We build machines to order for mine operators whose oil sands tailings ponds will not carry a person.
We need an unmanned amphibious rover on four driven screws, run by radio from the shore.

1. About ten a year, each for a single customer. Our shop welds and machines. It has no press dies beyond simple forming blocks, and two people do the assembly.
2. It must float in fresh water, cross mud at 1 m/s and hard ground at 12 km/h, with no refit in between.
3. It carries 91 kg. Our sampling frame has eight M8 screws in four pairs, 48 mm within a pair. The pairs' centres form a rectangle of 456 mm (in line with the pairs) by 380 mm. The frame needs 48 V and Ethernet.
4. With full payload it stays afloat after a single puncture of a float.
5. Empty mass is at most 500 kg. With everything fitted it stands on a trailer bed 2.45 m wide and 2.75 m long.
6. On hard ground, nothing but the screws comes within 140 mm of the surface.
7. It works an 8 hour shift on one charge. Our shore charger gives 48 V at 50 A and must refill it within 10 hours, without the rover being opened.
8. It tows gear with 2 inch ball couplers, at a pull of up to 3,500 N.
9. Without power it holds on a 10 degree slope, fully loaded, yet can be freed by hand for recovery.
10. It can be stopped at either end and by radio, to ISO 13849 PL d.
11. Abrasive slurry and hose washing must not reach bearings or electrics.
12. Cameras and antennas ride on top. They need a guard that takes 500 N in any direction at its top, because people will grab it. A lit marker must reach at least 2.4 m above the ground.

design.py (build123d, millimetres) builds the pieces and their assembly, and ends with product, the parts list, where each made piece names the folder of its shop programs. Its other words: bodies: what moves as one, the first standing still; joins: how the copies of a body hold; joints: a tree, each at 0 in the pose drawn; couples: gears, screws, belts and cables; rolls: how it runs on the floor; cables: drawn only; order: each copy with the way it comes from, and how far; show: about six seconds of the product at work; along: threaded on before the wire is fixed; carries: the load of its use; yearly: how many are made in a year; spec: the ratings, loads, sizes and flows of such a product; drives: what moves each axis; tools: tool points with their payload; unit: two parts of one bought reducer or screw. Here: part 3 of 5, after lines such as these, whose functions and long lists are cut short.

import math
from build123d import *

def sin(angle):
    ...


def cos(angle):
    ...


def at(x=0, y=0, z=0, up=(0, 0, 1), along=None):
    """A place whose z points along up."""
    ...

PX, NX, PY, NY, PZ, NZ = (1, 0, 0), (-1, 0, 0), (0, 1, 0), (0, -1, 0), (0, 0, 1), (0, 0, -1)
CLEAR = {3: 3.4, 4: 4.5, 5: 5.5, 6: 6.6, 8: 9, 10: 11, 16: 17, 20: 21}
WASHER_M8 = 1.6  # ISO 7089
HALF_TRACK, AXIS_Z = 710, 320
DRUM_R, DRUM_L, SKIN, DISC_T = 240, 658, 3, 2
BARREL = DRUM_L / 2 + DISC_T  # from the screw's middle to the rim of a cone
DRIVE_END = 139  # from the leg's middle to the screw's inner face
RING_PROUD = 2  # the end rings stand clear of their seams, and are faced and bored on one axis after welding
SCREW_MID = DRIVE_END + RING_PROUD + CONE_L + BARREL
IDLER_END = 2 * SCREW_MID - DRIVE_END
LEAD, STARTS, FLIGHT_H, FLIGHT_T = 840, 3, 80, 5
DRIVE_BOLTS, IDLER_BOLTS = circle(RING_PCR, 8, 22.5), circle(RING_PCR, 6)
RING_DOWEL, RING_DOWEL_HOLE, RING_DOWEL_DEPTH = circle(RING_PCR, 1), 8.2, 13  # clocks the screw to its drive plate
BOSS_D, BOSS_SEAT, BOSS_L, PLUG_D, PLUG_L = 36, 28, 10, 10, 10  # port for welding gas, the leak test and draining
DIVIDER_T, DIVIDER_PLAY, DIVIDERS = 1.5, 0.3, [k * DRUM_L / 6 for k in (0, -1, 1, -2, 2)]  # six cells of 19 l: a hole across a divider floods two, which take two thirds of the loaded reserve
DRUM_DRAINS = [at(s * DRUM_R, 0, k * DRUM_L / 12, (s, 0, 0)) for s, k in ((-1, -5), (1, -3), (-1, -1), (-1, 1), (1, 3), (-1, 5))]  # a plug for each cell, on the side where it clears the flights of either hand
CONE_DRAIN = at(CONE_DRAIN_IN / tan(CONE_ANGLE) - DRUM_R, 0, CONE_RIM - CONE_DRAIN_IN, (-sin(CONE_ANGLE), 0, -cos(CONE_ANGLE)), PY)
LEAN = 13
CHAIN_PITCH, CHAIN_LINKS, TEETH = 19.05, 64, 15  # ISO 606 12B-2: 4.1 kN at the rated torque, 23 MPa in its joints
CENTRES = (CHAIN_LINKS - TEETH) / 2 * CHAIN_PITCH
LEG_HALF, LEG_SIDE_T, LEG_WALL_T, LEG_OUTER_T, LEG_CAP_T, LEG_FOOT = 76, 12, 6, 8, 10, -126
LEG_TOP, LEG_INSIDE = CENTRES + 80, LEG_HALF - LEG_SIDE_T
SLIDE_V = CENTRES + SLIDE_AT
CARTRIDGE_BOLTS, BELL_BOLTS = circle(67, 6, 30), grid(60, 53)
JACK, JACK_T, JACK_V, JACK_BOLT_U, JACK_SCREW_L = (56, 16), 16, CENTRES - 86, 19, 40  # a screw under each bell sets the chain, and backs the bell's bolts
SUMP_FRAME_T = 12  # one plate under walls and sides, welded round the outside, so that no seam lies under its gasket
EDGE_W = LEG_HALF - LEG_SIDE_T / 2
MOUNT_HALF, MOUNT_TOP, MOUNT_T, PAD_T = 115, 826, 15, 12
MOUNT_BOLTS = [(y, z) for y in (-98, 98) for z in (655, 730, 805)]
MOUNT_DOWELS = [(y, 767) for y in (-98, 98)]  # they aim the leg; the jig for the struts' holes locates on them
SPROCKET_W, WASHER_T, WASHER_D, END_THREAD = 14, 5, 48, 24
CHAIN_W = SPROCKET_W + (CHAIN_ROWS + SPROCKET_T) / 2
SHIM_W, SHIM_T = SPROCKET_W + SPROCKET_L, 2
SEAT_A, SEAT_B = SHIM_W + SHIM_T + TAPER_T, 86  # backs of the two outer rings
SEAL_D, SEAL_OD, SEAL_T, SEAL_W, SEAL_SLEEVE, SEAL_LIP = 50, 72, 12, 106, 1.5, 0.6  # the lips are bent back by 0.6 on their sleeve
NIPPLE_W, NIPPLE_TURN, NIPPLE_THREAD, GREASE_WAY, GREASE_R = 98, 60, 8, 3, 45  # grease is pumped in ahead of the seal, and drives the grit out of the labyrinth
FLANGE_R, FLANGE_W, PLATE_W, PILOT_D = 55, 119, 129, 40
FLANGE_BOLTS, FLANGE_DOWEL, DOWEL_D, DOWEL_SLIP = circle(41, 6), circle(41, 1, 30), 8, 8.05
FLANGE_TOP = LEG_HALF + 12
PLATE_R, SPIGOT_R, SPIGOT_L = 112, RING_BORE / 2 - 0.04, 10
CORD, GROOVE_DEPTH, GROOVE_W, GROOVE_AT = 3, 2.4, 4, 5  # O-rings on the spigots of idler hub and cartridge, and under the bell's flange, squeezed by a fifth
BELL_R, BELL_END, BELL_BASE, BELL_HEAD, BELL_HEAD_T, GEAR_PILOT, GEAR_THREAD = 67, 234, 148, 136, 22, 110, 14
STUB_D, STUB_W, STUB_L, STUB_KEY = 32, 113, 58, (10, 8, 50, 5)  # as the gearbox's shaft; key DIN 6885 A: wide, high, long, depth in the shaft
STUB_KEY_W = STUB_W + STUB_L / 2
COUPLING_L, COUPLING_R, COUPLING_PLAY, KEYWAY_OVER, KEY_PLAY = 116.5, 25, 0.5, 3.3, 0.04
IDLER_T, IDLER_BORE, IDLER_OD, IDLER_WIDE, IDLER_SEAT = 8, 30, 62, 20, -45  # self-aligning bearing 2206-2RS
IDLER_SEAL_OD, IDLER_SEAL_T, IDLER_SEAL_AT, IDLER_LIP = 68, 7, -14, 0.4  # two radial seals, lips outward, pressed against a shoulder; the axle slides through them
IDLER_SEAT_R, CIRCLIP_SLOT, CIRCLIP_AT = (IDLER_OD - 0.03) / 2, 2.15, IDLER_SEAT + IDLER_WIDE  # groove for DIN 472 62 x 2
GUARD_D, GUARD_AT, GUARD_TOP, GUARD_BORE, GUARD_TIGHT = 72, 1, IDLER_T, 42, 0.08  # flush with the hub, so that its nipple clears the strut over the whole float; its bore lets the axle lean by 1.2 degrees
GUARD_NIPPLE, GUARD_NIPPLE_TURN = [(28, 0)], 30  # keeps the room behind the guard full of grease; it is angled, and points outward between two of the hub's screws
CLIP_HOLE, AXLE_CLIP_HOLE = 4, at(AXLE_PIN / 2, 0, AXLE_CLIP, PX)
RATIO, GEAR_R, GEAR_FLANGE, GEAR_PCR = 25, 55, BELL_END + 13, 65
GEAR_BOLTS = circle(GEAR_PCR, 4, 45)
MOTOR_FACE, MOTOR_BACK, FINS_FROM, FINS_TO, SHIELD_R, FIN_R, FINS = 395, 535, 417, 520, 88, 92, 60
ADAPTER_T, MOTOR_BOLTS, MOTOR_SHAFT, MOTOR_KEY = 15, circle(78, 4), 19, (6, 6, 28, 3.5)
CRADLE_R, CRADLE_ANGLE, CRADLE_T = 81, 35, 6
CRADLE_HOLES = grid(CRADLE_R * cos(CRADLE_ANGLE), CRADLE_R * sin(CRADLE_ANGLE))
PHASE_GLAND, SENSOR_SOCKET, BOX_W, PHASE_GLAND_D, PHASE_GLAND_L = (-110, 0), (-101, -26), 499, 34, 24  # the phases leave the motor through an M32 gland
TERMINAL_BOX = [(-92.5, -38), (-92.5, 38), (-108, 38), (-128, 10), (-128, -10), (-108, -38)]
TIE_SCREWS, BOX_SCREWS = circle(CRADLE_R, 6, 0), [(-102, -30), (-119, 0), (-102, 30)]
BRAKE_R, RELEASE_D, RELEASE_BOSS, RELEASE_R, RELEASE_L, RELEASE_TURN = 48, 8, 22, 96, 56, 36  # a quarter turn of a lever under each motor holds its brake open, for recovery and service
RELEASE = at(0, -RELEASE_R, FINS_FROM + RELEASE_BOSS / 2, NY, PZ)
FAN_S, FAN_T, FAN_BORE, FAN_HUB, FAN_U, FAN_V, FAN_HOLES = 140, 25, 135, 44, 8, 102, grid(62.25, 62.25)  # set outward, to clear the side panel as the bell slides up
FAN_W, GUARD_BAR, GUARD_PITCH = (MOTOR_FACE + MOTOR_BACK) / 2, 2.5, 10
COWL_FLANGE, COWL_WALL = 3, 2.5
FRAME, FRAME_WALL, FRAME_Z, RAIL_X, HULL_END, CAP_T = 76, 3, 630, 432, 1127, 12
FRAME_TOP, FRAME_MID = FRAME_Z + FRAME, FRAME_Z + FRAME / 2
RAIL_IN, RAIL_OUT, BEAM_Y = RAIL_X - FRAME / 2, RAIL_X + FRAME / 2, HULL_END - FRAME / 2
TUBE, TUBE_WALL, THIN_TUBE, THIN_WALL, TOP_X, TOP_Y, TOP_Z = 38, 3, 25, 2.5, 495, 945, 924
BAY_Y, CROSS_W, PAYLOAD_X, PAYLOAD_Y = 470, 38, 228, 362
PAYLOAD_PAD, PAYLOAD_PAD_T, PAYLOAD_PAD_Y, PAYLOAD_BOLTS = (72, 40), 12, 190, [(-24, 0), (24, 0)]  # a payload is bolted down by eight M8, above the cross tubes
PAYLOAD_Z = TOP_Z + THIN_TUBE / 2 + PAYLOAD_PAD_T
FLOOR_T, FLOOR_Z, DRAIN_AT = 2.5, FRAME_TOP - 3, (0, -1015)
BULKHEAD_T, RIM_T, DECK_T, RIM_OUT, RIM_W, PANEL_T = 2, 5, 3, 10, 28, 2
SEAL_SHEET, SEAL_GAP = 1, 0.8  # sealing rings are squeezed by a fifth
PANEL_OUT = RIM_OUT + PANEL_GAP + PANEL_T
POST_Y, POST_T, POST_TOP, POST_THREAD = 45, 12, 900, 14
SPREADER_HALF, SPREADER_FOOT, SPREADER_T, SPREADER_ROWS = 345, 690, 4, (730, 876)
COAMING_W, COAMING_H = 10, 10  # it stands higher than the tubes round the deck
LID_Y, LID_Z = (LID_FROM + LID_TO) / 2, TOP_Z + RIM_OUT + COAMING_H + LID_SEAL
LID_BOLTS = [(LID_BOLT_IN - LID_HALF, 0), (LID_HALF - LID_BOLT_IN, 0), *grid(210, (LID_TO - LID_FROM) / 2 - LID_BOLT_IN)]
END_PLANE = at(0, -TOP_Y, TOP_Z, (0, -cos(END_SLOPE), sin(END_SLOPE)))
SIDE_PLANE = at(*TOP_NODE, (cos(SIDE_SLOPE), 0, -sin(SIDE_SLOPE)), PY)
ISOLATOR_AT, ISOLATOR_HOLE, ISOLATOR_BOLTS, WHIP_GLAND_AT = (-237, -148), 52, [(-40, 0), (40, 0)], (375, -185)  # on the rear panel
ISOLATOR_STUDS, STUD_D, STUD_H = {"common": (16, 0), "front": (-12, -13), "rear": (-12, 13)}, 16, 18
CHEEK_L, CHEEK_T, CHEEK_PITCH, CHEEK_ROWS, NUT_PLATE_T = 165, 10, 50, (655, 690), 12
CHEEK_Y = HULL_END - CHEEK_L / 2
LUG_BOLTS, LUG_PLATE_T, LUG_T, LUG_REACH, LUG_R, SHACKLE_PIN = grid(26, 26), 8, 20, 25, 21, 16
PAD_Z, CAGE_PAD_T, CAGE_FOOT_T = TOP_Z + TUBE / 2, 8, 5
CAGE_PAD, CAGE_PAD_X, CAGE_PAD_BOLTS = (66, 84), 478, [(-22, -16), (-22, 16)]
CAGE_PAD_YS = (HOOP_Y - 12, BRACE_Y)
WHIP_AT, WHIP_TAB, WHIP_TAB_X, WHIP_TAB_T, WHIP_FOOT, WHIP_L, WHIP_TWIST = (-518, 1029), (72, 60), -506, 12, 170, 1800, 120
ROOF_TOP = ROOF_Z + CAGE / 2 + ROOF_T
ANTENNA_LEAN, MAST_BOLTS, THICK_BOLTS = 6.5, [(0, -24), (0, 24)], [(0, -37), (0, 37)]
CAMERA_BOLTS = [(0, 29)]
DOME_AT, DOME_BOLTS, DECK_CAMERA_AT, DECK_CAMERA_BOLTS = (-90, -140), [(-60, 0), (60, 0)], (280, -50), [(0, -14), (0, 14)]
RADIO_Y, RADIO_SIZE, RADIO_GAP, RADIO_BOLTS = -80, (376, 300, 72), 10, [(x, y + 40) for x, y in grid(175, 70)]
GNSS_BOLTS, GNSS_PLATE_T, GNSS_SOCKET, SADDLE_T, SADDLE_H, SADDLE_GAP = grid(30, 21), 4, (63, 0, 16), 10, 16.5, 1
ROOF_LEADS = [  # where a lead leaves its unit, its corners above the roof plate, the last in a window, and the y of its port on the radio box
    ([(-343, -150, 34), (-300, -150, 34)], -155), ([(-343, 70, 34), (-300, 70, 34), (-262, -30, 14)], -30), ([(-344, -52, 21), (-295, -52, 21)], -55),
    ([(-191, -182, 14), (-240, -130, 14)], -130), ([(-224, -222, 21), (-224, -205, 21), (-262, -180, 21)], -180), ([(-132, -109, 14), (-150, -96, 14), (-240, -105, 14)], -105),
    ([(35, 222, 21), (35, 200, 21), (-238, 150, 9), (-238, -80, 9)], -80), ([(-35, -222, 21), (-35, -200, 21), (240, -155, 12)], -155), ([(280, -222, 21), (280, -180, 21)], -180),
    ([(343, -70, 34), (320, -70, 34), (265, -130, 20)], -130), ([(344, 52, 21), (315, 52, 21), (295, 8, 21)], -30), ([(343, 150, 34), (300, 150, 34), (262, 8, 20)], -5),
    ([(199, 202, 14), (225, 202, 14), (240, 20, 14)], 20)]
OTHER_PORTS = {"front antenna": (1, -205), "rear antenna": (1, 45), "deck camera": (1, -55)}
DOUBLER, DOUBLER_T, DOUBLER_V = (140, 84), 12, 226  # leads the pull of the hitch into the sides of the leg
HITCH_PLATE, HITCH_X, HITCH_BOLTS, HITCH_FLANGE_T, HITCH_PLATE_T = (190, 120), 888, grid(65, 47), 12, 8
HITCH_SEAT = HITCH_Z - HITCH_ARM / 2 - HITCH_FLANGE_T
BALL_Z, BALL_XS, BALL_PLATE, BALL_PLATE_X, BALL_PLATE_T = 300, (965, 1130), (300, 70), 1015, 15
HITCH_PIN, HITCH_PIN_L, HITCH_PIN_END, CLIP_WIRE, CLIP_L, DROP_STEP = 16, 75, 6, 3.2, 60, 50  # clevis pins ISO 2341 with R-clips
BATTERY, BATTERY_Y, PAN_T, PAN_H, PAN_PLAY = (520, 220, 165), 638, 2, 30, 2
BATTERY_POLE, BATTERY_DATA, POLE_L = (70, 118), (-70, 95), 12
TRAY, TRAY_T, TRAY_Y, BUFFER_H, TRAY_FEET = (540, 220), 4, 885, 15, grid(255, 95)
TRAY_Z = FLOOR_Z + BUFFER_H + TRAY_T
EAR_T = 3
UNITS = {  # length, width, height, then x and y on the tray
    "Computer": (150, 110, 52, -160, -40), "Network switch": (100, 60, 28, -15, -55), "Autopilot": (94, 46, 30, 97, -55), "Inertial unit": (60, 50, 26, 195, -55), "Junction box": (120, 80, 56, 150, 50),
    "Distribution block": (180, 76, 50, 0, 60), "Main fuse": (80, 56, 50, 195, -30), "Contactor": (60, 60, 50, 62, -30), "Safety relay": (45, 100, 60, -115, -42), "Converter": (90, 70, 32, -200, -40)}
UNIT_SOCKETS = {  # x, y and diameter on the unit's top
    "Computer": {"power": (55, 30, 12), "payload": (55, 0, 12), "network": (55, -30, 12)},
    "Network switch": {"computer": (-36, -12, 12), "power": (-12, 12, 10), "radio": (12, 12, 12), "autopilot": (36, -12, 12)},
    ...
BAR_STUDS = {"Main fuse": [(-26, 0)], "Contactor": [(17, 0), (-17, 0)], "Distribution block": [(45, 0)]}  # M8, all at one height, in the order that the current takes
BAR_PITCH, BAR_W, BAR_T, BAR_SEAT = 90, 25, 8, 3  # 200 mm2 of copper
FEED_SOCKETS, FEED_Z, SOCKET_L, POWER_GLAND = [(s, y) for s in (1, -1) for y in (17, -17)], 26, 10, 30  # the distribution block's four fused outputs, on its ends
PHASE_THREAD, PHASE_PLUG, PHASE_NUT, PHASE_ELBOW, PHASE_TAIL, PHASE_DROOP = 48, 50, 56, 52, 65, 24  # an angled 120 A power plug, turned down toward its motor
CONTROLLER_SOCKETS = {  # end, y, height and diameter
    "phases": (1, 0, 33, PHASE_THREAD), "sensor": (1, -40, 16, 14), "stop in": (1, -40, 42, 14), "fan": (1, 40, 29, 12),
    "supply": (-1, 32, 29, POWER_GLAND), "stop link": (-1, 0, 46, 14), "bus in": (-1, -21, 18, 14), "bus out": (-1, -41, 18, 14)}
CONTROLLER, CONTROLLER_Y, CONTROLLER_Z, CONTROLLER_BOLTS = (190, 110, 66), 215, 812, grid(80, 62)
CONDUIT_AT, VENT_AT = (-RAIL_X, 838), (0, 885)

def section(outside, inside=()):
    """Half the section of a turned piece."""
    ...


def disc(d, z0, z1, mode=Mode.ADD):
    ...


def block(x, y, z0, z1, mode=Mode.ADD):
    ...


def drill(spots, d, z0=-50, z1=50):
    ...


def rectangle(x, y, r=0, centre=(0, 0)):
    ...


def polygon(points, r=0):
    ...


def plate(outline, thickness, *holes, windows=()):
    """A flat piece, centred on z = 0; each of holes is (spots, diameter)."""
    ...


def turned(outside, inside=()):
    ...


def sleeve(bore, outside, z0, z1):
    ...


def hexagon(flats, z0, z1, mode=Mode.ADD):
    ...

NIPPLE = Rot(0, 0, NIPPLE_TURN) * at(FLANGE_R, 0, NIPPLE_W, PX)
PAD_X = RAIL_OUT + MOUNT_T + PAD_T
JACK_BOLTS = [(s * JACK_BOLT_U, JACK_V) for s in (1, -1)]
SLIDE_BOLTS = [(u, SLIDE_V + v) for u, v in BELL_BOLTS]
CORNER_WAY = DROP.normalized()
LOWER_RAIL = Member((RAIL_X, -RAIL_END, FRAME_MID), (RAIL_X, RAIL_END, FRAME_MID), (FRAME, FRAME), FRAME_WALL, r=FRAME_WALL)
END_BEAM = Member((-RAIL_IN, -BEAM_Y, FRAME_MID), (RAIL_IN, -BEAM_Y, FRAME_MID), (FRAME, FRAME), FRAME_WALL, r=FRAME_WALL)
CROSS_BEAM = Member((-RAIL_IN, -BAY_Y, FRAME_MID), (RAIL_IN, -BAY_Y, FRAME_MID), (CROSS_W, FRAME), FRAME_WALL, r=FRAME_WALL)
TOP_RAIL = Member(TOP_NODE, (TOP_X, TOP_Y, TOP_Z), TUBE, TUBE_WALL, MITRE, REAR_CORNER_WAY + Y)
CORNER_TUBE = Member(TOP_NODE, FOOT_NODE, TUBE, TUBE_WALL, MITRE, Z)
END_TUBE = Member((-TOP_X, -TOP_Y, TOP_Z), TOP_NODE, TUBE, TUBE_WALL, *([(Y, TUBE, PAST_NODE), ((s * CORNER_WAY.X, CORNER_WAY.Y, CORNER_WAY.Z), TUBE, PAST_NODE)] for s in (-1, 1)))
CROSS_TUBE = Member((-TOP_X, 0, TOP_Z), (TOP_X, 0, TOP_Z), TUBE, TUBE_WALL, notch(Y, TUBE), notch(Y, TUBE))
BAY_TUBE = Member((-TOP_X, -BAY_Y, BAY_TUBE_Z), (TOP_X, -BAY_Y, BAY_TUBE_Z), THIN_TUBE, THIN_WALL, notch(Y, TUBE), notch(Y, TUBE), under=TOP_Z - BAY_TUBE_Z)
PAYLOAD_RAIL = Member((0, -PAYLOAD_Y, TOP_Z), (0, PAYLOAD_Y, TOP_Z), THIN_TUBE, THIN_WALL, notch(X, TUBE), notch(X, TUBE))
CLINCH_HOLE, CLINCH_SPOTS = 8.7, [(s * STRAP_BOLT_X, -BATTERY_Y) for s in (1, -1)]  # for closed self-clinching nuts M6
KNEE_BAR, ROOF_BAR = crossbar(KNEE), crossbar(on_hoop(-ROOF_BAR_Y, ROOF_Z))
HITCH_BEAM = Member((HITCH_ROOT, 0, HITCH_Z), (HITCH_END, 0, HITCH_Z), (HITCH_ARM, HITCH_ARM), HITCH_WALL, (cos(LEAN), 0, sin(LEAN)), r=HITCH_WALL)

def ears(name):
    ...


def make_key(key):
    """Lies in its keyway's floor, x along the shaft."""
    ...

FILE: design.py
# Bought: gearbox, motor and fan


def make_gearbox_case():
    with BuildPart() as case:
        revolve(section([(GEAR_PILOT / 2 - 0.02, BELL_END - 4, 0.5), (GEAR_PILOT / 2 - 0.02, BELL_END), (GEAR_R, BELL_END), (GEAR_R, 275), (GEAR_R - 1, 276), (GEAR_R, 277), (GEAR_R, 339), (GEAR_R - 1, 340), (GEAR_R, 341),
                         (GEAR_R, MOTOR_FACE - ADAPTER_T), (74, MOTOR_FACE - ADAPTER_T, 1), (74, MOTOR_FACE)],
                        [(20, BELL_END - 4), (20, 262), (45, 262), (45, 340), (11.05, 340), (11.05, 346.9), (23.05, 346.9), (23.05, MOTOR_FACE - 5.9), (18, MOTOR_FACE - 5.9), (18, MOTOR_FACE - 4),
                         (40, MOTOR_FACE - 4), (40, MOTOR_FACE)]), Axis.Z)
        with BuildSketch(Plane.XY.offset(BELL_END)):
            Rectangle(BELL_HEAD, BELL_HEAD)
            Circle(78, mode=Mode.INTERSECT)
            Circle(GEAR_R - 5, mode=Mode.SUBTRACT)
        extrude(amount=GEAR_FLANGE - BELL_END)
        with BuildSketch(Plane.XY.offset(MOTOR_FACE - ADAPTER_T)):  # ears, so that a driver reaches the motor's bolts past the flange
            with Locations(*MOTOR_BOLTS):
                Circle(10)
        extrude(amount=ADAPTER_T)
        with BuildSketch(Plane.XY.offset(MOTOR_FACE - ADAPTER_T)):  # notches, through which it reaches the gearbox's own
            with PolarLocations(GEAR_PCR + 10, 4, 45):
                SlotCenterToCenter(20, 18)
        extrude(amount=ADAPTER_T, mode=Mode.SUBTRACT)
        drill(GEAR_BOLTS, CLEAR[8], BELL_END, GEAR_FLANGE)
        drill(MOTOR_BOLTS, CLEAR[8], MOTOR_FACE - ADAPTER_T, MOTOR_FACE)
    return case.part


def make_gearbox_carrier():
    """The keyed output shaft with the planets of both stages, whose teeth and turning are left off"""
    start, shoulder = STUB_W + STUB_L + 1, STUB_W + COUPLING_L + COUPLING_PLAY
    with BuildPart() as carrier:
        revolve(section([(STUB_D / 2 - 0.015, start, 1), (STUB_D / 2 - 0.015, shoulder), (19.95, shoulder), (19.95, 263), (40, 263), (40, 273), (11, 273), (11, 299), (40, 299), (40, 307)]), Axis.Z)
        with PolarLocations(28, 3):
            disc(33, 273, 297)
            disc(33, 307, 329)
        add(at(STUB_D / 2 - STUB_KEY[3], 0, start + STUB_L / 2, PX, PZ) * make_key(STUB_KEY))
    return carrier.part


def make_gearbox_sun():
    """With its keyed hub for the motor's shaft."""
    with BuildPart() as sun:
        revolve(section([(11, 308), (11, 347), (23, 347), (23, MOTOR_FACE - 6)], [(0, 353), (MOTOR_SHAFT / 2 + 0.01, 353), (MOTOR_SHAFT / 2 + 0.01, MOTOR_FACE - 6, 0.5)]), Axis.Z)
        with Locations((MOTOR_SHAFT / 2, 0)):
            block(5.6, MOTOR_KEY[0] + KEY_PLAY, 353, MOTOR_FACE, Mode.SUBTRACT)
    return sun.part


def make_motor_case():
    with BuildPart() as case:
        with BuildSketch(Plane.XY.offset(FINS_FROM)):
            Circle(FIN_R - 8)
            with PolarLocations(FIN_R - 5, FINS):
                Rectangle(10, 3.5)
            Circle(80, mode=Mode.SUBTRACT)
        extrude(amount=FINS_TO - FINS_FROM)
        with Locations(RELEASE):
            disc(RELEASE_BOSS - 1, -14, 0)
            disc(RELEASE_D + 0.1, -20, 0, Mode.SUBTRACT)
    return case.part


def make_brake_release():
    """The lever, with the sealed spindle whose cam draws the armature back against its springs; a detent holds it at both ends."""
    with BuildPart() as lever:
        with BuildSketch(Plane.XY.offset(0.1)):
            Circle(9)
            with Locations((RELEASE_L / 2, 0)):
                SlotOverall(RELEASE_L, 11)
        extrude(amount=6)
        disc(RELEASE_D, BRAKE_R + 0.2 - RELEASE_R, 0.1)
    return lever.part


def make_motor_front_shield():
    with BuildPart() as shield:
        revolve(section([(39.98, MOTOR_FACE - 3), (39.98, MOTOR_FACE), (SHIELD_R, MOTOR_FACE, 1), (SHIELD_R, FINS_FROM)], [(12, MOTOR_FACE - 3), (12, MOTOR_FACE + 6), (23.5, MOTOR_FACE + 6), (23.5, FINS_FROM)]), Axis.Z)
        drill(MOTOR_BOLTS, 8, MOTOR_FACE, MOTOR_FACE + 18)
        drill(CRADLE_HOLES, 5, MOTOR_FACE, MOTOR_FACE + 12)
        drill(TIE_SCREWS[1:3] + TIE_SCREWS[4:], 8, MOTOR_FACE, MOTOR_FACE + 4)  # sunk screw heads
    return shield.part


def make_motor_rear_shield():
    """With the encoder's cover, the heads of the tie screws, and the terminal box with the screws of its lid."""
    with BuildPart() as shield:
        revolve(section([(28, FINS_TO - 10), (28, FINS_TO), (SHIELD_R, FINS_TO), (SHIELD_R, MOTOR_BACK, 1), (68, MOTOR_BACK), (64, MOTOR_BACK + 5)],
                        [(23.5, FINS_TO - 10), (23.5, FINS_TO + 4), (18, FINS_TO + 4), (18, MOTOR_BACK), (0, MOTOR_BACK)]), Axis.Z)
        with Locations(*TIE_SCREWS):
            disc(8, MOTOR_BACK, MOTOR_BACK + 3)
        with Locations((-90, 0)):
            block(20, 56, FINS_TO, MOTOR_BACK - 1)
        extrude(Pos(0, 0, BOX_W) * polygon(TERMINAL_BOX, 3), MOTOR_BACK - 1 - BOX_W, dir=PZ)
        with Locations(*BOX_SCREWS):
            disc(8, MOTOR_BACK - 1, MOTOR_BACK + 2)
        socket(at(*PHASE_GLAND, BOX_W, NZ), PHASE_GLAND_D, PHASE_GLAND_L)
        socket(at(*SENSOR_SOCKET, BOX_W, NZ), 14)
        drill(CRADLE_HOLES, 5, MOTOR_BACK - 12, MOTOR_BACK)
    return shield.part


STACK_FROM, STACK_TO, SLOT = 452, 502, (18, 14)


def make_motor_stator():
    with BuildPart() as stator:
        add(sleeve(100, 160, STACK_FROM, STACK_TO))
        with PolarLocations(65, 12):
            block(*SLOT, STACK_FROM, STACK_TO, Mode.SUBTRACT)
        with PolarLocations(53, 12):
            block(8, 3, STACK_FROM, STACK_TO, Mode.SUBTRACT)  # slot mouths
    return stator.part


def make_motor_windings():
    """Twelve coils, each wound round its tooth."""
    with BuildPart() as coils:
        for z in (STACK_FROM - 14, STACK_TO):
            with BuildSketch(Plane.XY.offset(z)):
                with PolarLocations(65, 12, 15):
                    RectangleRounded(22, 25, 5)
                Circle(71)
                Circle(59, mode=Mode.SUBTRACT)
            extrude(amount=14)
        with PolarLocations(65, 12):
            block(*SLOT, STACK_FROM, STACK_TO)
    return coils.part


def make_motor_rotor():
    with BuildPart() as rotor:
        revolve(section([(MOTOR_SHAFT / 2, 355, 1), (MOTOR_SHAFT / 2, MOTOR_FACE), (10, MOTOR_FACE), (10, MOTOR_FACE + 20), (13, MOTOR_FACE + 20), (13, STACK_FROM), (49.2, STACK_FROM), (49.2, STACK_TO),
                         (13, STACK_TO), (13, FINS_TO - 10), (10, FINS_TO - 10), (10, FINS_TO + 7), (4, FINS_TO + 7), (4, FINS_TO + 10)]), Axis.Z)
        add(at(MOTOR_SHAFT / 2 - MOTOR_KEY[3], 0, 373, PX, PZ) * make_key(MOTOR_KEY))
    return rotor.part


def make_motor_brake():
    """Magnet, armature and friction disc as one body"""
    return turned([(BRAKE_R, FINS_FROM), (BRAKE_R, FINS_FROM + 19), (44, FINS_FROM + 19), (44, FINS_FROM + 26), (BRAKE_R, FINS_FROM + 26), (BRAKE_R, FINS_FROM + 32, 1)], [(13.5, FINS_FROM), (13.5, FINS_FROM + 32)])


def make_motor_bearing():
    """6204-2RS"""
    return turned([(23.5, 0, 1), (23.5, 14, 1)], [(10.03, 0, 1), (10.03, 14, 1)])


def make_motor_encoder():
    with BuildPart() as encoder:
        disc(34, MOTOR_BACK - 1.6, MOTOR_BACK)
        block(6, 6, MOTOR_BACK - 3.5, MOTOR_BACK - 1.6)
    return encoder.part


def make_fan_frame():
    with BuildPart() as frame:
        for z in (0, FAN_T - 4.2):
            extrude(Pos(0, 0, z) * rectangle(FAN_S, FAN_S, 6.5), 4.2)
        disc(FAN_S - 0.4, 0, FAN_T)
        with Locations(*FAN_HOLES):
            disc(10, 0, FAN_T)
        drill([(0, 0)], FAN_BORE)
        disc(FAN_HUB, 0, 3.6)
        with PolarLocations((FAN_BORE + FAN_HUB) / 4, 4):
            block((FAN_BORE - FAN_HUB) / 2 + 2, 4.4, 0, 3.6)
        drill(FAN_HOLES, 4.3)
    return frame.part


def make_fan_rotor():
    with BuildPart() as rotor:
        disc(FAN_HUB, 3.6, FAN_T - 0.5)
        with Locations((0, 0, 14)), PolarLocations(42, 7):
            Box(45, 24, 1.4, rotation=(42, 0, 0))
    return rotor.part


# Bought: tow gear


def make_shackle():
    """Bow shackle; the pin lies along z, the bow hangs toward -y."""
    bar, gap, bow, drop = 13, 21, 23, 56
    side = (gap + bar) / 2
    with BuildPart() as shackle:
        neck = drop - math.sqrt((bow + 14) ** 2 - (side + 14) ** 2)
        touch = Vector(0, -drop, 0) + (Vector(0, -neck, side + 14) - Vector(0, -drop, 0)) * (bow / (bow + 14))
        with BuildLine() as line:
            first = Line((0, 0, side), (0, -neck, side))
            flare = TangentArc(first @ 1, touch, tangent=NY)
            hoop = ThreePointArc(flare @ 1, (0, -drop - bow, 0), (0, touch.Y, -touch.Z))
            back = TangentArc(hoop @ 1, (0, -neck, -side), tangent=hoop % 1)
            Line(back @ 1, (0, 0, -side))
        with BuildSketch(Plane((0, 0, side), z_dir=NY)):
            Circle(bar / 2 - 0.3)
        sweep(path=line.wire())
        disc(31, gap / 2, gap / 2 + bar)
        disc(31, -gap / 2 - bar, -gap / 2)
        drill([(0, 0)], SHACKLE_PIN + 0.4, 0, 50)
        drill([(0, 0)], SHACKLE_PIN, -50, 0)
    return shackle.part


def make_shackle_pin():
    with BuildPart() as pin:
        revolve(section([(SHACKLE_PIN / 2, -25, 1), (SHACKLE_PIN / 2, 23.5), (12, 23.5), (12, 28)]), Axis.Z)
        with Locations(at(0, 0, 36, PX)):
            disc(22, -3.5, 3.5)
            disc(7, -4, 4, Mode.SUBTRACT)
    return pin.part


def make_tow_ball():
    with BuildPart() as ball:
        revolve(section([(10, -BALL_PLATE_T - 28, 1), (10, 0), (24, 0), (24, 6), (15, 14), (14, 36)]), Axis.Z)
        with Locations((0, 0, 54)):
            Sphere(25.4)  # SAE J684, 2 inch
        block(60, 60, 76, 90, Mode.SUBTRACT)
    return ball.part


def make_hitch_pin():
    """Its cross hole lies along x."""
    with BuildPart() as pin:
        revolve(section([(HITCH_PIN / 2, -HITCH_PIN_L, 2), (HITCH_PIN / 2, 0), (12.5, 0), (12.5, 4.5, 1.6)]), Axis.Z)
        drill([at(z=HITCH_PIN_END - HITCH_PIN_L, up=PX)], CLIP_HOLE)
    return pin.part


def make_hitch_clip():
    """The pin runs along z; the straight leg lies in its cross hole, with the loop toward -x."""
    grip, eye, bend, y = (HITCH_PIN + CLIP_WIRE) / 2, 2.4 * CLIP_WIRE, 2 * CLIP_WIRE, 3.2 * CLIP_WIRE
    x = math.sqrt((grip + bend) ** 2 - y ** 2)  # the bends before and behind the pin have their centres at -x, y and x, y
    back = -x - math.sqrt((bend + eye) ** 2 - (y - eye) ** 2)
    tip, f, g = CLIP_L + back - eye - CLIP_WIRE / 2, eye / (eye + bend), grip / (grip + bend)
    with BuildPart() as clip:
        with BuildLine() as wire:
            run = Line((tip, 0), (back, 0))
            for point in ((back - f * (x + back), eye + f * (y - eye)), (-g * x, g * y), (g * x, g * y), (x + 0.77 * bend, y - 0.64 * bend)):
                run = TangentArc(run @ 1, point, tangent=run % 1)
        with BuildSketch(Plane((tip, 0, 0), z_dir=NX)):
            Circle(CLIP_WIRE / 2)
        sweep(path=wire.line)
    return clip.part


# Bought: electrics


def socket(place, d, length=SOCKET_L):
    with Locations(place):
        disc(d, 0, length)


def make_battery():
    """A cased module with its protection board; plus leaves at +x, minus at -x, each by a plug socket flush in an insulating shroud."""
    long, wide, high = BATTERY
    with BuildPart() as battery:
        extrude(rectangle(long, wide, 12), high)
        fillet(battery.edges().group_by(Axis.Z)[-1], 5)
        for s in (1, -1):
            with Locations(at(s * long / 2, *BATTERY_POLE, (s, 0, 0))):
                add(sleeve(18, 24, 0, POLE_L))
                disc(10, 0, POLE_L)
            with Locations((s * (long / 2 - 40), 0, high)):
                Box(28, 110, 50, mode=Mode.SUBTRACT)  # grips
        socket(at(long / 2, *BATTERY_DATA, PX), 12)
    return battery.part


def make_unit(name):
    long, wide, high = UNITS[name][:3]
    with BuildPart() as unit:
        extrude(rectangle(long, wide, wide / 2 - 1 if name == "Contactor" else 4), high)
        extrude(rectangle(16, wide + 24, 4), EAR_T)
        drill(ears(name), CLEAR[4])
        if name in ("Computer", "Converter"):
            with Locations((-long / 4 if name == "Computer" else 0, 0, high)), GridLocations(8, 0, 7 if name == "Computer" else 5, 1):
                Box(4, wide, 16, mode=Mode.SUBTRACT)  # cooling fins
        for x, y, d in UNIT_SOCKETS[name].values():
            socket(Pos(x, y, high), d, STUD_H if d == STUD_D else SOCKET_L)
        for x, y in BAR_STUDS.get(name, ()):
            socket(Pos(x, y, high), STUD_D, BAR_SEAT)
            socket(Pos(x, y, high), 8, BAR_SEAT + STUD_H)
        for s, y in FEED_SOCKETS if name == "Distribution block" else ():
            socket(at(s * long / 2, y, FEED_Z, (s, 0, 0)), POWER_GLAND)
        if name == "Junction box":
            socket(at(-long / 2, 0, high / 2, NX), 44)
    return unit.part


def make_controller():
    long, wide, high = CONTROLLER
    with BuildPart() as controller:
        extrude(rectangle(long, wide + 28, 6), 5)
        extrude(rectangle(long, wide, 6), high)
        with Locations((0, 0, high)), GridLocations(0, 11, 1, 9):
            Box(long, 6, 20, mode=Mode.SUBTRACT)
        drill(CONTROLLER_BOLTS, CLEAR[4])
        for end, y, z, d in CONTROLLER_SOCKETS.values():
            socket(at(end * long / 2, y, z, (end, 0, 0)), d)
    return controller.part


def make_phase_plug():
    """The mouth of its socket lies on z = 0, and the cable leaves along x. Its coupling nut is drawn as one with it"""
    with BuildPart() as plug:
        revolve(section([(PHASE_NUT / 2, 2 - SOCKET_L, 1), (PHASE_NUT / 2, 12, 1), (PHASE_PLUG / 2, 12), (PHASE_PLUG / 2, PHASE_ELBOW + PHASE_PLUG / 2, 5)], [(PHASE_THREAD / 2, 2 - SOCKET_L), (PHASE_THREAD / 2, 0), (0, 0)]), Axis.Z)
        socket(at(z=PHASE_ELBOW, up=PX), PHASE_GLAND_D, PHASE_TAIL)
    return plug.part


def make_stop_body():
    with BuildPart() as body:
        revolve(section([(11, -13), (11, SEAL_GAP), (14.75, SEAL_GAP), (14.75, 11, 1)], [(0, 5), (9.17, 5), (9.17, 11)]), Axis.Z)
    return body.part


def make_stop_head():
    with BuildPart() as head:
        revolve(section([(9.02, 10.2), (9.02, 20), (20, 20, 1), (20, 39)]), Axis.Z)
        fillet(head.edges().group_by(Axis.Z)[-1], 9.5)
    return head.part


def make_stop_nut():
    return sleeve(22, 29, -PANEL_T - 6, -PANEL_T)


def make_stop_contacts():
    with BuildPart() as contacts:
        extrude(Pos(0, 0, -19) * rectangle(29.5, 29.5, 2), 6)
        with GridLocations(10, 0, 2, 1):
            block(9.7, 38, -47, -19)
    return contacts.part


def make_isolator():
    """Its flange lies behind the panel."""
    with BuildPart() as isolator:
        extrude(Pos(0, 0, -12) * rectangle(96, 62, 14), 12 - PANEL_T - SEAL_GAP)
        disc(60, -40, -12)
        disc(ISOLATOR_HOLE - 1, -12, 4)
        disc(12.1, -20, 4, Mode.SUBTRACT)
        drill(ISOLATOR_BOLTS, 5)
        for spot in ISOLATOR_STUDS.values():
            socket(at(*spot, -40, NZ), STUD_D, STUD_H)
    return isolator.part


def make_isolator_seal():
    return plate(rectangle(96, 62, 14), SEAL_SHEET, (ISOLATOR_BOLTS, CLEAR[5]), ([(0, 0)], ISOLATOR_HOLE))


def make_isolator_knob():
    with BuildPart() as knob:
        disc(12, -19.9, 4.1)
        disc(46, 4.1, 9)
        extrude(Pos(0, 0, 9) * rectangle(44, 12, 5), 19)
    return knob.part


def make_gnss_body():
    with BuildPart() as body:
        revolve(section([(46, 0, 2), (50, 32), (58, 38), (64, 68)]), Axis.Z)
        with Locations((0, -60)):  # moulded hollow for the thumb
            disc(44, 0, 30, Mode.SUBTRACT)
        drill(GNSS_BOLTS, 5, 0, 12)
        disc(15.9, 0, 22, Mode.SUBTRACT)  # 5/8-11 UNC, for a survey pole
        socket(at(*GNSS_SOCKET, NX), 14, 18)
    return body.part


def make_gnss_bumper():
    return turned([(73, 68, 2), (73, 79, 2)])


def make_gnss_radome():
    with BuildPart() as radome:
        with BuildSketch(Plane.XZ):
            with BuildLine():
                ThreePointArc((68, 79), (42, 98), (0, 105))
                Polyline((0, 105), (0, 79), (68, 79))
            make_face()
        revolve(axis=Axis.Z)
    return radome.part


MAST_PIVOT = 34


def make_mast_mount():
    """A ratchet mount: foot, fork and pivot."""
    with BuildPart() as mount:
        extrude(rectangle(40, 64, 5), 4)
        with Locations((0, 12), (0, -12)):
            block(38, 6, 4, MAST_PIVOT + 16)
        with Locations(at(0, 0, MAST_PIVOT, PY)):
            disc(16, 15, 19)
            disc(16, -19, -15)
        drill(MAST_BOLTS, CLEAR[5], 0, 4)
    return mount.part


def make_mast_ferrule():
    with BuildPart() as ferrule:
        with Locations(at(up=PY)):
            disc(34, -9, 9)
        disc(17, 0, 22)
        revolve(section([(13, 20), (13, 62, 1.5)]), Axis.Z)
        disc(12, 46, 62, Mode.SUBTRACT)
    return ferrule.part


def make_rod_antenna(length):
    return turned([(6, 48), (6, 62), (11, 62), (9.5, length, 3)])


def make_thick_antenna():
    with BuildPart() as antenna:
        disc(58, 4, 240)
        fillet(antenna.edges().group_by(Axis.Z)[-1], 22)
        extrude(rectangle(58, 90, 20), 4)
        drill(THICK_BOLTS, CLEAR[5])
    return antenna.part


def make_camera():
    """It looks toward -y."""
    with BuildPart() as camera:
        extrude(rectangle(42, 42, 5), 40)
        extrude(rectangle(20, 30, 4, (0, 22)), 4)
        drill(CAMERA_BOLTS, CLEAR[5])
    return camera.part


def make_camera_lens():
    with BuildPart() as lens:
        with Locations(at(0, -21, 21, NY)):
            disc(34, 0, 14)
        fillet(lens.edges().sort_by(Axis.Y)[0], 11)
    return lens.part


def make_dome_camera():
    with BuildPart() as dome:
        disc(104, 4, 106)
        fillet(dome.edges().group_by(Axis.Z)[-1], 50)
        extrude(rectangle(136, 28, 8), 4)
        drill(DOME_BOLTS, CLEAR[5])
    return dome.part


def make_dome_camera_lens():
    with BuildPart() as lens:
        with Locations((0, -50, 26)):
            Sphere(19)
        disc(104, 0, 50, Mode.SUBTRACT)
    return lens.part


def make_deck_camera():
    """It hangs from z = 0."""
    with BuildPart() as camera:
        revolve(section([(50, -96, 4), (50, -76, 4), (22, -76), (22, 0)]), Axis.Z)
        drill(DECK_CAMERA_BOLTS, 5, -12, 0)
    return camera.part


def make_deck_camera_dome():
    with BuildPart() as dome:
        disc(50, -118, -96)
        fillet(dome.edges().group_by(Axis.Z)[0], 21)
    return dome.part


RADIO_PORTS = [(math.copysign(1, corners[-1][0]), y) for corners, y in ROOF_LEADS] + list(OTHER_PORTS.values())
RADIO_CONDUIT_Y, RADIO_PORT_Z = 30, -RADIO_GAP - 26


def make_radio_box():
    """It hangs by four bosses from z = 0, with its lid below."""
    long, wide, high = RADIO_SIZE
    with BuildPart() as box:
        extrude(Pos(0, 0, -RADIO_GAP) * rectangle(long, wide, 10), -high)
        extrude(Pos(0, 0, 16 - RADIO_GAP - high) * rectangle(long + 12, wide + 12, 14), -8)
        with Locations(*RADIO_BOLTS):
            disc(18, -RADIO_GAP, 0)
            disc(6, -14, 0, Mode.SUBTRACT)
        for s, y in RADIO_PORTS:
            socket(at(s * long / 2, y - RADIO_Y, RADIO_PORT_Z, (s, 0, 0)), 12)
        socket(at(-long / 2, RADIO_CONDUIT_Y - RADIO_Y, RADIO_PORT_Z, NX), 44)
    return box.part


def make_stub_antenna():
    return turned([(3, -32, 1), (3, -14), (8, -14, 1), (8, 0)])


def make_whip_base():
    """A stud and a close-wound spring, drawn solid"""
    with BuildPart() as base:
        disc(12, -14, 0)
        hexagon(24, 0, 10)
        disc(22, 10, WHIP_FOOT)
        with Locations(*[(0, 0, z) for z in range(44, WHIP_FOOT - 15, 8)]):
            Torus(12, 3.6)
    return base.part


def make_whip():
    """A rod with a strip of lamps wound round it."""
    with BuildPart() as whip:
        with BuildSketch(mode=Mode.PRIVATE) as rod:
            Circle(8.5)
            with Locations((7, 0)):
                Circle(4)
        turn = Solid.extrude_linear_with_rotation(rod.face(), (0, 0, 0), (0, 0, WHIP_TWIST), 360)
        with Locations(*[(0, 0, WHIP_FOOT + z) for z in range(0, WHIP_L, WHIP_TWIST)]):
            add(turn)
    return whip.part


# Where each copy lies, what it is joined to, and the order in which it goes on

PLACES, BODIES, JOINS = {}, {"frame": []}, []
FRONT_RIGHT, REAR_RIGHT, REAR_LEFT, FRONT_LEFT = CORNERS = [(1, 1), (1, -1), (-1, -1), (-1, 1)]  # factors on x and y of the front right corner
CORNER_NAMES = ["front right", "rear right", "rear left", "front left"]
TURNS = [FRONT_RIGHT, REAR_LEFT]
END_NAMES = {FRONT_RIGHT: "front", REAR_LEFT: "rear"}
HERE = Location()


def numbers(vector):
    return [round(v, 4) + 0.0 for v in vector]


def on(place, spots, z=0, up=PZ):
    return [place * at(x, y, z, up) for x, y in spots]


def join(kind, these, those):
    JOINS.extend([a, b, kind] for a in these for b in those)


def handed(name, corner):
    return f"{'Right' if corner[0] * corner[1] > 0 else 'Left'} {name}"


class Bench:
    """A group of copies that is built in a frame of its own. A corner mirrors places and ways; a flat piece is then turned over."""

    def __init__(self, name, frame=HERE, body="frame", corner=FRONT_RIGHT):
        self.name, self.frame, self.body, self.corner, self.steps = name, frame, body, corner, []

    def way(self, way, corner=None):
        sx, sy = corner or self.corner
        way = (self.frame * Pos(way)).position - self.frame.position
        return Vector(way.X * sx, way.Y * sy, way.Z)

    def copy(self, piece, spot, body=None, corner=None, flat=False):
        plane, (sx, sy) = Plane(self.frame * spot), corner or self.corner
        origin, x, y, z = (Vector(v.X * sx, v.Y * sy, v.Z) for v in (plane.origin, plane.x_dir, plane.y_dir, plane.z_dir))
        PLACES.setdefault(piece, []).append(Plane(origin, x_dir=x, z_dir=x.cross(y) if flat else z).location)
        name = f"{piece}-{len(PLACES[piece])}"
        BODIES.setdefault(body or self.body, []).append(name)
        return name

    def step(self, names, way=PZ, travel=100, corner=None, path=(), **words):
        moves = {"path": [numbers(self.way(move, corner)) for move in path]} if path else {"from": numbers(self.way(way, corner).normalized()), "travel": travel}
        self.steps.append({"put": list(names), **({} if "in_place" in words else moves), **words})
        return names

    def put(self, piece, *spots, body=None, corner=None, flat=False, weld=(), press=(), **words):
        names = self.step([self.copy(piece, spot, body, corner, flat) for spot in spots or [HERE]], corner=corner, **words)
        join("weld", names, weld)
        join("press", names, press)
        return names

    def unit(self, pieces, spot=HERE, corner=None, **words):
        """The parts of one bought unit, in one step; each is a piece or (piece, place in the unit, body)."""
        parts = [(p, HERE, None) if isinstance(p, str) else p for p in pieces]
        return self.step([self.copy(piece, spot * place, body, corner) for piece, place, body in parts], corner=corner, **words)

    def fasten(self, piece, spots, travel=40, **words):
        return self.put(piece, *spots, way=Plane(spots[0]).z_dir, travel=travel, **words)

    def fasten_round(self, piece, spots, out):
        """Bolts round a shaft, which come in one by one from the side."""
        for spot in spots:
            self.put(piece, spot, path=[Plane(spot).z_dir * out, Vector(spot.position.X, spot.position.Y).normalized() * 60])

    def take(self, other, way=PZ, travel=300, **words):
        """Puts on another group; the way is given in that group's frame."""
        other.step(["@" + other.name], way, travel, **words)
        self.steps += [{"group": other.name, "steps": other.steps[:-1]}, other.steps[-1]]


rover = Bench("rover")
LEG = Pos(HALF_TRACK, 0, AXIS_Z) * Rot(0, -LEAN, 0) * Rot(90, 0, 0)
LEGS = [LEG, Rot(0, 0, 180) * LEG]
DRIVES = [leg * Rot(0, turn, 0) for leg in LEGS for turn in (0, 180)]
DRIVE_TURNS = (0, 180) * 2  # 180 where a drive's x points inward
UPPER, UPPER_TURN = Pos(0, CENTRES), Rot(0, 0, 180 / TEETH)
ROOF = Pos(0, 0, ROOF_TOP)
TRAYS = [Pos(0, -TRAY_Y, TRAY_Z), Pos(0, TRAY_Y, TRAY_Z) * Rot(0, 0, 180)]
PANEL_FACE = END_PLANE * Pos(0, 0, PANEL_OUT)
LUG_AT = Vector(RAIL_X, -HULL_END - LUG_PLATE_T - LUG_REACH, FRAME_MID + 4)
GNSS_AT = Vector(0, *tuple(KNEE_BAR.plane.origin)[1:])
VENT = at(VENT_AT[0], BULKHEAD_T / 2 - BAY_Y, VENT_AT[1], PY)
KEY_COPIES = {}  # the copies that joints, couples and drives name


def controller_place(sy):
    return at(RAIL_IN - SPREADER_T, sy * CONTROLLER_Y, CONTROLLER_Z, NX, (0, sy, 0))


def outlet(side, end, which):
    """A socket of the controller on that side (1 is right) and toward that end (1 is the rear)."""
    face, y, z, _ = CONTROLLER_SOCKETS[which]
    return Rot(0, 0, 90 - 90 * side) * controller_place(side * end) * at(face * (CONTROLLER[0] / 2 + SOCKET_L), y, z, (face, 0, 0))


def phase_plug(side, end):
    return at(*outlet(side, end, "phases").position, (0, end, 0), (side * cos(PHASE_DROOP), 0, -sin(PHASE_DROOP)))


def weld_hull():
    """TIG welds throughout, in a jig. Beads, and the vent holes under the tubes' joints, are not drawn"""
    rails, beams, crosses, walls, tops, slopes = {}, {}, {}, {}, {}, {}
    for turn in TURNS:
        rails[turn[0]] = rover.put("Lower rail", LOWER_RAIL.place, corner=turn)
    for corner in CORNERS:
        rover.put("Nut plate", at(RAIL_OUT - FRAME_WALL - NUT_PLATE_T / 2, -CHEEK_Y, FRAME_MID, PX), corner=corner, flat=True, way=NY, travel=160, weld=rails[corner[0]])
        rover.put("Rail cap", at(RAIL_X, CAP_T / 2 - HULL_END, FRAME_MID, NY), corner=corner, way=NY, weld=rails[corner[0]])
    for turn, piece in zip(TURNS, ("Front bulkhead", "Rear bulkhead")):
        beams[turn[1]] = rover.put("End beam", END_BEAM.place, corner=turn, weld=rails[1] + rails[-1])
        crosses[turn[1]] = rover.put("Cross beam", CROSS_BEAM.place, corner=turn, weld=rails[1] + rails[-1])
        sheet = Bench(f"{END_NAMES[turn]} floor", corner=turn)
        floor = sheet.put("Bay floor", Pos(0, 0, FLOOR_Z - FLOOR_T / 2), weld=rails[1] + rails[-1] + beams[turn[1]] + crosses[turn[1]])
        sheet.fasten("Clinch nut M6", on(HERE, CLINCH_SPOTS, FLOOR_Z - FLOOR_T, NZ), press=floor)
        sheet.put("Test boss", at(*DRAIN_AT, FLOOR_Z - FLOOR_T, NZ), way=NZ, weld=floor)  # the bay's drain
        sheet.put("Battery pan", at(0, -BATTERY_Y, FLOOR_Z, PX), weld=floor)
        rover.take(sheet, travel=100)
        walls[turn[1]] = rover.put(piece, at(0, -BAY_Y, 0, NY), corner=turn, travel=220, weld=crosses[turn[1]])
        rover.put("Test boss", VENT * Pos(0, 0, -BULKHEAD_T) * Rot(180, 0, 0), corner=turn, way=NY, travel=50, weld=walls[turn[1]])
    for turn in TURNS:
        truss = Bench(f"{'right' if turn[0] > 0 else 'left'} truss")
        tops[turn[0]] = truss.put("Top rail", TOP_RAIL.place, corner=turn)
        for corner in (turn, (turn[0], -turn[1])):
            slopes[corner] = truss.put(handed("corner tube", corner), CORNER_TUBE.place, corner=corner, way=CORNER_WAY, weld=tops[turn[0]])
            join("weld", slopes[corner], rails[turn[0]])
        rover.take(truss, PX, 200, corner=turn)
        if turn == FRONT_RIGHT:
            ends = {t[1]: rover.put("End tube", END_TUBE.place, corner=t, way=(-t[0], 0, 0), travel=60) for t in TURNS}
            bays = {t[1]: rover.put("Bay tube", BAY_TUBE.place, corner=t, way=(-t[0], 0, 0), travel=60, weld=walls[t[1]]) for t in TURNS}
            ladder = Bench("payload frame")
            middles = ladder.put("Cross tube", Pos(0, -PAYLOAD_Y) * CROSS_TUBE.place)
            runs = ladder.put("Payload rail", *[Pos(s * PAYLOAD_X, 0) * PAYLOAD_RAIL.place for s in (1, -1)], way=PY, weld=middles)
            middles += ladder.put("Cross tube", Pos(0, PAYLOAD_Y) * CROSS_TUBE.place, way=PY, weld=runs)
            KEY_COPIES["payload"] = [name for s, run in zip((1, -1), runs) for name in ladder.put("Payload pad", *[Pos(s * PAYLOAD_X, y, PAYLOAD_Z - PAYLOAD_PAD_T / 2) for y in (-PAYLOAD_PAD_Y, PAYLOAD_PAD_Y)], weld=[run])]
            rover.take(ladder, NX, 60)
    join("weld", tops[1] + tops[-1], ends[1] + ends[-1] + bays[1] + bays[-1] + middles)
    for corner in CORNERS:
        join("weld", slopes[corner], ends[corner[1]])
    for turn in TURNS:
        mount = KEY_COPIES["mount", turn] = rover.put("Leg mount", at(RAIL_OUT + MOUNT_T / 2, up=PX), corner=turn, path=[(0, 0, -8), (80, 0, 0)], weld=rails[turn[0]] + tops[turn[0]])
        rover.put("Post", *[at(0, y, 0, NY) for y in (-POST_Y, POST_Y)], corner=turn, way=NX, weld=rails[turn[0]] + mount)
    for corner in CORNERS:
        rover.put("Side rim", SIDE_PLANE * Pos(0, 0, RIM_OUT - RIM_T / 2), corner=corner, flat=True, way=PX, weld=tops[corner[0]] + slopes[corner] + rails[corner[0]] + walls[corner[1]])
    for turn in TURNS:
        rover.put("End rim", END_PLANE * Pos(0, 0, RIM_OUT - RIM_T / 2), corner=turn, way=Plane(END_PLANE).z_dir, weld=ends[turn[1]] + beams[turn[1]] + slopes[turn] + slopes[-turn[0], turn[1]])
        deck = Bench(f"{END_NAMES[turn]} deck", Pos(0, -LID_Y, TOP_Z + RIM_OUT), corner=turn)
        rim = deck.put("Deck rim", Pos(0, 0, -DECK_T / 2), weld=ends[turn[1]] + bays[turn[1]] + tops[1] + tops[-1])
        deck.put("Coaming", Pos(0, 0, COAMING_H / 2), weld=rim)
        deck.fasten("Clinch nut M6", on(HERE, LID_BOLTS, -DECK_T, NZ), press=rim)
        rover.take(deck, travel=100)
    for corner in CORNERS:
        pads = rover.put("Cage pad", *[Pos(CAGE_PAD_X, -y, PAD_Z + CAGE_PAD_T / 2) for y in CAGE_PAD_YS], corner=corner, weld=tops[corner[0]])
        join("weld", pads[:1], ends[corner[1]])

def fit_leg(turn, frame):
    leg, upright = Bench(f"{'right' if turn[0] > 0 else 'left'} leg", frame), LEG.inverse()
    inner = leg.put("Leg inner wall", at(LEG_WALL_T / 2 - LEG_HALF, 0, 0, PX, NZ))
    cap = leg.put("Leg cap", at(0, LEG_TOP - LEG_CAP_T / 2, 0, PY), way=PX, weld=inner)
    outer = leg.put("Leg outer wall", at(LEG_HALF - LEG_OUTER_T / 2, 0, 0, PX, NZ), way=PX, weld=cap)
    sides = [leg.put(piece, at(z=s * EDGE_W, up=(0, 0, s), along=(s, 0, 0)), way=(0, 0, s), weld=inner + cap + outer)[0] for s, piece in ((1, "Leg side"), (-1, "Mirrored leg side"))]
    leg.put("Sump frame", at(0, LEG_FOOT + SUMP_FRAME_T / 2, 0, NY), way=NY, weld=inner + outer + sides)
    leg.put("Leg pad", upright * at(PAD_X - PAD_T / 2, up=NX, along=NY), way=NX, weld=sides)
    if turn == FRONT_RIGHT:
        doubler = leg.put("Hitch doubler", at(LEG_HALF + DOUBLER_T / 2, DOUBLER_V, 0, PX, NZ), way=PX, weld=outer + sides)
        beam = leg.put("Hitch beam", upright * HITCH_BEAM.place, way=PX, weld=doubler)
        leg.put("Hitch flange", upright * Pos(HITCH_X, 0, HITCH_SEAT + HITCH_FLANGE_T / 2), way=NY, weld=beam)
    leg.fasten("Breather", [at(0, LEG_TOP, 0, PY)])
    rover.fasten("Dowel 8x20", on(at(PAD_X - PAD_T - 10, up=PX), MOUNT_DOWELS), corner=turn, press=KEY_COPIES["mount", turn])
    rover.take(leg, (cos(LEAN), -sin(LEAN), 0))
    rover.fasten("Hex bolt M10x25", on(at(PAD_X, up=PX), MOUNT_BOLTS), corner=turn)


def fit_spindle(bench, housing, shaft, body, turn=HERE, clock=HERE):
    """A housing with its two taper bearings, packed with grease, its shaft and the sprocket. The shim is picked to set the bearings."""
    case, track = bench.put(housing, clock), []
    taper = [("Taper bearing cup", HERE, None), ("Taper bearing cone", HERE, body)]
    outer = bench.unit(taper, Pos(0, 0, SEAT_B), travel=170)
    if housing == "Cartridge":
        bench.put("Housing O-ring", Pos(0, 0, LEG_HALF - GROOVE_AT), way=NZ)
        bench.fasten("Grease nipple", [clock * NIPPLE])
        seal, *track = bench.unit(["Drive seal", ("Drive seal sleeve", HERE, body)], Pos(0, 0, SEAL_W))
        join("press", [seal], case)
        bare = Bench(f"{bench.name} shaft", bench.frame, body)  # the dowel is pressed in first, with the back of the flange on an anvil
        spindle = bare.put(shaft, turn)
        bare.fasten("Dowel 8x20", on(turn, FLANGE_DOWEL, FLANGE_W + 0.5), press=spindle)
        bench.take(bare, travel=240)  # the ram bears on the pilot, clear of the dowel
    else:
        spindle = bench.put(shaft, turn, body=body, travel=240)
    join("press", spindle, outer[1:] + track)
    inner = bench.unit(taper, at(z=SEAT_A, up=NZ), way=NZ)
    join("press", case, outer[:1] + inner[:1])
    join("press", spindle, inner[1:])
    bench.put("Shim ring", Pos(0, 0, SHIM_W), body=body, way=NZ)
    sprocket = bench.put("Sprocket", turn * Pos(0, 0, SPROCKET_W), body=body, way=NZ)
    bench.put("End washer", Pos(0, 0, SPROCKET_W - WASHER_T), body=body, way=NZ)
    bench.fasten("Hex bolt M12x25", [at(z=SPROCKET_W - WASHER_T, up=NZ)], body=body)
    return spindle, sprocket


def fit_transmission(name, frame, turn):
    """The chain is led round its sprockets through the leg's window and its open foot, and closed with the bell at its lowest; the jack screw then sets it."""
    screw, output = f"{name} screw", f"{name} output"
    fixed, cartridge, bell = Bench(name, frame), Bench(f"{name} cartridge", frame), Bench(f"{name} bell", frame * UPPER)
    _, lower = fit_spindle(cartridge, "Cartridge", "Drive shaft", screw, clock=Rot(0, 0, NIPPLE_TURN * bool(turn)))  # each nipple points outward
    shaft, upper = fit_spindle(bell, "Bell", "Jack shaft", output, UPPER_TURN)
    bell.put("Coupling key", UPPER_TURN * at(STUB_D / 2 - STUB_KEY[3], 0, STUB_KEY_W, PX, PZ), body=output, path=[(UPPER_TURN * Pos(10, 0)).position, (0, 0, 110)], press=shaft)
    bell.put("Coupling", UPPER_TURN * Pos(0, 0, STUB_W), body=output, travel=110)
    fixed.take(cartridge)
    fixed.fasten("Cap screw M8x25", on(HERE, CARTRIDGE_BOLTS, FLANGE_TOP))
    fixed.put("Bell O-ring", Pos(0, SLIDE_V, LEG_HALF - GROOVE_DEPTH / 2))
    fixed.take(bell)
    for s, spots in ((1, SLIDE_BOLTS[:2]), (-1, SLIDE_BOLTS[2:])):
        for piece, w in (("Washer M8", FLANGE_TOP), ("Cap screw M8x25", FLANGE_TOP + WASHER_M8)):
            fixed.put(piece, *on(HERE, spots, w), path=[(0, 0, 40), (0, s * 60, 0)])
    jack_w = LEG_HALF + JACK[1] / 2
    fixed.put("Jack block", at(0, JACK_V, jack_w, PY))
    fixed.fasten("Hex bolt M8x30", on(HERE, JACK_BOLTS, LEG_HALF + JACK[1]))
    fixed.fasten("Jam nut M8", [at(0, JACK_V - JACK_T / 2, jack_w, NY)])
    fixed.fasten("Hex bolt M8x40", [at(0, CENTRES - BELL_BASE / 2 - JACK_SCREW_L, jack_w, NY)], 60)
    chain = fixed.put("Chain", Pos(0, 0, CHAIN_W), in_place="threaded")
    KEY_COPIES[name] = {"sprockets": lower + upper, "chain": chain[0]}
    rover.steps += fixed.steps


def fit_drive_unit(name, frame, turn):
    output, rotor = f"{name} output", f"{name} rotor"
    fixed, motor = Bench(name, frame * UPPER), Bench(f"{name} motor", frame * UPPER)
    _, carrier, sun = fixed.unit(["Gearbox case", ("Gearbox carrier", UPPER_TURN, output), ("Gearbox sun", Rot(0, 0, turn), rotor)], travel=300)
    fixed.fasten("Cap screw M8x25", on(HERE, GEAR_BOLTS, GEAR_FLANGE), 200)
    clock = Rot(0, 0, -turn - RELEASE_TURN * cos(turn))  # the case is set with its lever below, toward the hull
    stator, shaft, case, lever, *_ = motor.unit(["Motor stator", ("Motor rotor", HERE, rotor), ("Motor case", clock, None), ("Brake release", clock * RELEASE, f"{name} release"), "Motor windings", "Motor front shield",
                                                 "Motor rear shield", "Motor brake", "Motor encoder", *[("Motor bearing", Pos(0, 0, w), None) for w in (MOTOR_FACE + 6, FINS_TO - 10)]], Rot(0, 0, turn))
    motor.put("Fan cradle", Pos(0, 0, FAN_W) * Rot(0, turn, 0), way=PY, travel=120)
    motor.fasten("Cap screw M5x12", on(HERE, CRADLE_HOLES[:2], MOTOR_BACK + CRADLE_T))
    motor.fasten("Cap screw M5x12", on(HERE, CRADLE_HOLES[:2], MOTOR_FACE - CRADLE_T, NZ))
    fan = at(FAN_U * cos(turn), FAN_V, FAN_W, PY, NX)
    motor.unit(["Fan frame", "Fan rotor"], fan, way=PY)
    motor.put("Fan cowl", fan * Pos(0, 0, FAN_T), way=PY)
    motor.fasten("Tapping screw 4.2x38", on(fan, FAN_HOLES, FAN_T + COWL_FLANGE), 60)
    fixed.take(motor, path=[(0, 0, 50), (300 if turn == 0 else -300, 0, 0)])
    for spot in on(HERE, MOTOR_BOLTS, MOTOR_FACE - ADAPTER_T, NZ):
        fixed.fasten("Cap screw M8x30", [spot], 60)
    KEY_COPIES[name].update(gearbox=[sun, carrier], motor=[stator, shaft], release=[lever, case])
    rover.steps += fixed.steps


def fit_screw(name, frame, hand, phase):
    """A hand turns the drive plate until the dowel enters, and turns the screw to bring each bolt beside the leg; once the motor is on, its brake is released for this."""
    body = f"{name} screw"
    fixed, screw = Bench(name, frame, body), Bench(f"{name} pontoon", frame, body)
    fixed.fasten("Dowel 8x20", on(HERE, RING_DOWEL, PLATE_W + 0.5), press=fixed.put("Drive plate"))
    fixed.fasten("Cap screw M10x30", on(HERE, FLANGE_BOLTS, DRIVE_END + SPIGOT_L))
    end, side = Pos(0, 0, IDLER_END), "Right" if hand > 0 else "Left"
    starts = [frame.inverse() * at(*(frame * Pos(0, 0, SCREW_MID)).position, PY, PZ) * Rot(0, 0, phase + 360 * k / STARTS) for k in range(STARTS)]
    drum, drains = screw.put("Drum", starts[0]), [starts[0] * place for place in DRUM_DRAINS]
    for z in DIVIDERS:  # from the middle outward, each is welded all round from the nearer end
        screw.put("Drum divider", Pos(0, 0, SCREW_MID + z), way=(0, 0, z or 1), travel=DRUM_L, weld=drum)
    walls = [screw.put("Drum bulkhead", Pos(0, 0, SCREW_MID + s * (BARREL - DISC_T / 2)), way=(0, 0, s), weld=drum) for s in (-1, 1)]
    flights = screw.put(f"{side} flight", *starts, travel=700, weld=drum)
    for place in drains:
        screw.fasten("Test boss", [place], weld=drum)
    for wall, ring, face in zip(walls, ("Drive ring", "Idler ring"), (at(z=DRIVE_END, up=NZ), end)):
        out = Plane(face).z_dir
        place = at(*(face * Pos(0, 0, -RING_PROUD)).position, -out, Plane(starts[0]).x_dir)
        cone = screw.put("Cone", place, way=out, weld=wall)
        screw.put(ring, face, way=out, weld=cone)
        tips = screw.put(f"{side} flight tip", *[start * Rot(0 if Plane(start).z_dir.dot(out) > 0 else 180, 0, 0) for start in starts], way=out, travel=150, weld=cone)
        JOINS.extend([tip, flight, "weld"] for tip, flight in zip(tips, flights))
        drains.append(place * CONE_DRAIN)
        screw.fasten("Test boss", drains[-1:], weld=cone)
    for place in drains:
        screw.fasten("Screw plug M10", [place * Pos(0, 0, BOSS_L)])
    idler = Bench(f"{name} idler", frame * end, body)
    hub = idler.put("Idler hub")
    join("press", hub, idler.unit(["Idler bearing outer ring", ("Idler bearing inner ring", HERE, "frame")], Pos(0, 0, IDLER_SEAT))[:1])
    idler.put("Circlip", Pos(0, 0, CIRCLIP_AT))
    for k in range(2):
        idler.put("Idler seal", Pos(0, 0, IDLER_SEAL_AT + k * IDLER_SEAL_T), press=hub)
    guard_place = Rot(0, 0, GUARD_NIPPLE_TURN)
    idler.put("Seal guard", guard_place, press=hub)
    idler.fasten("Angled grease nipple", on(guard_place, GUARD_NIPPLE, GUARD_TOP))
    idler.put("Hub O-ring", Pos(0, 0, -GROOVE_AT), way=NZ)
    screw.take(idler, travel=100)
    screw.fasten("Button screw M8x20", on(end, IDLER_BOLTS, IDLER_T))
    fixed.take(screw, travel=1100)
    for s in (1, -1):
        fixed.fasten("Hex bolt M10x25", on(HERE, [spot for spot in DRIVE_BOLTS if s * spot[0] > LEG_HALF], PLATE_W, NZ))
    fixed.fasten_round("Hex bolt M10x25", on(HERE, [spot for spot in DRIVE_BOLTS if abs(spot[0]) < LEG_HALF], PLATE_W, NZ), 28)
    KEY_COPIES[name]["flights"] = flights
    rover.steps += fixed.steps
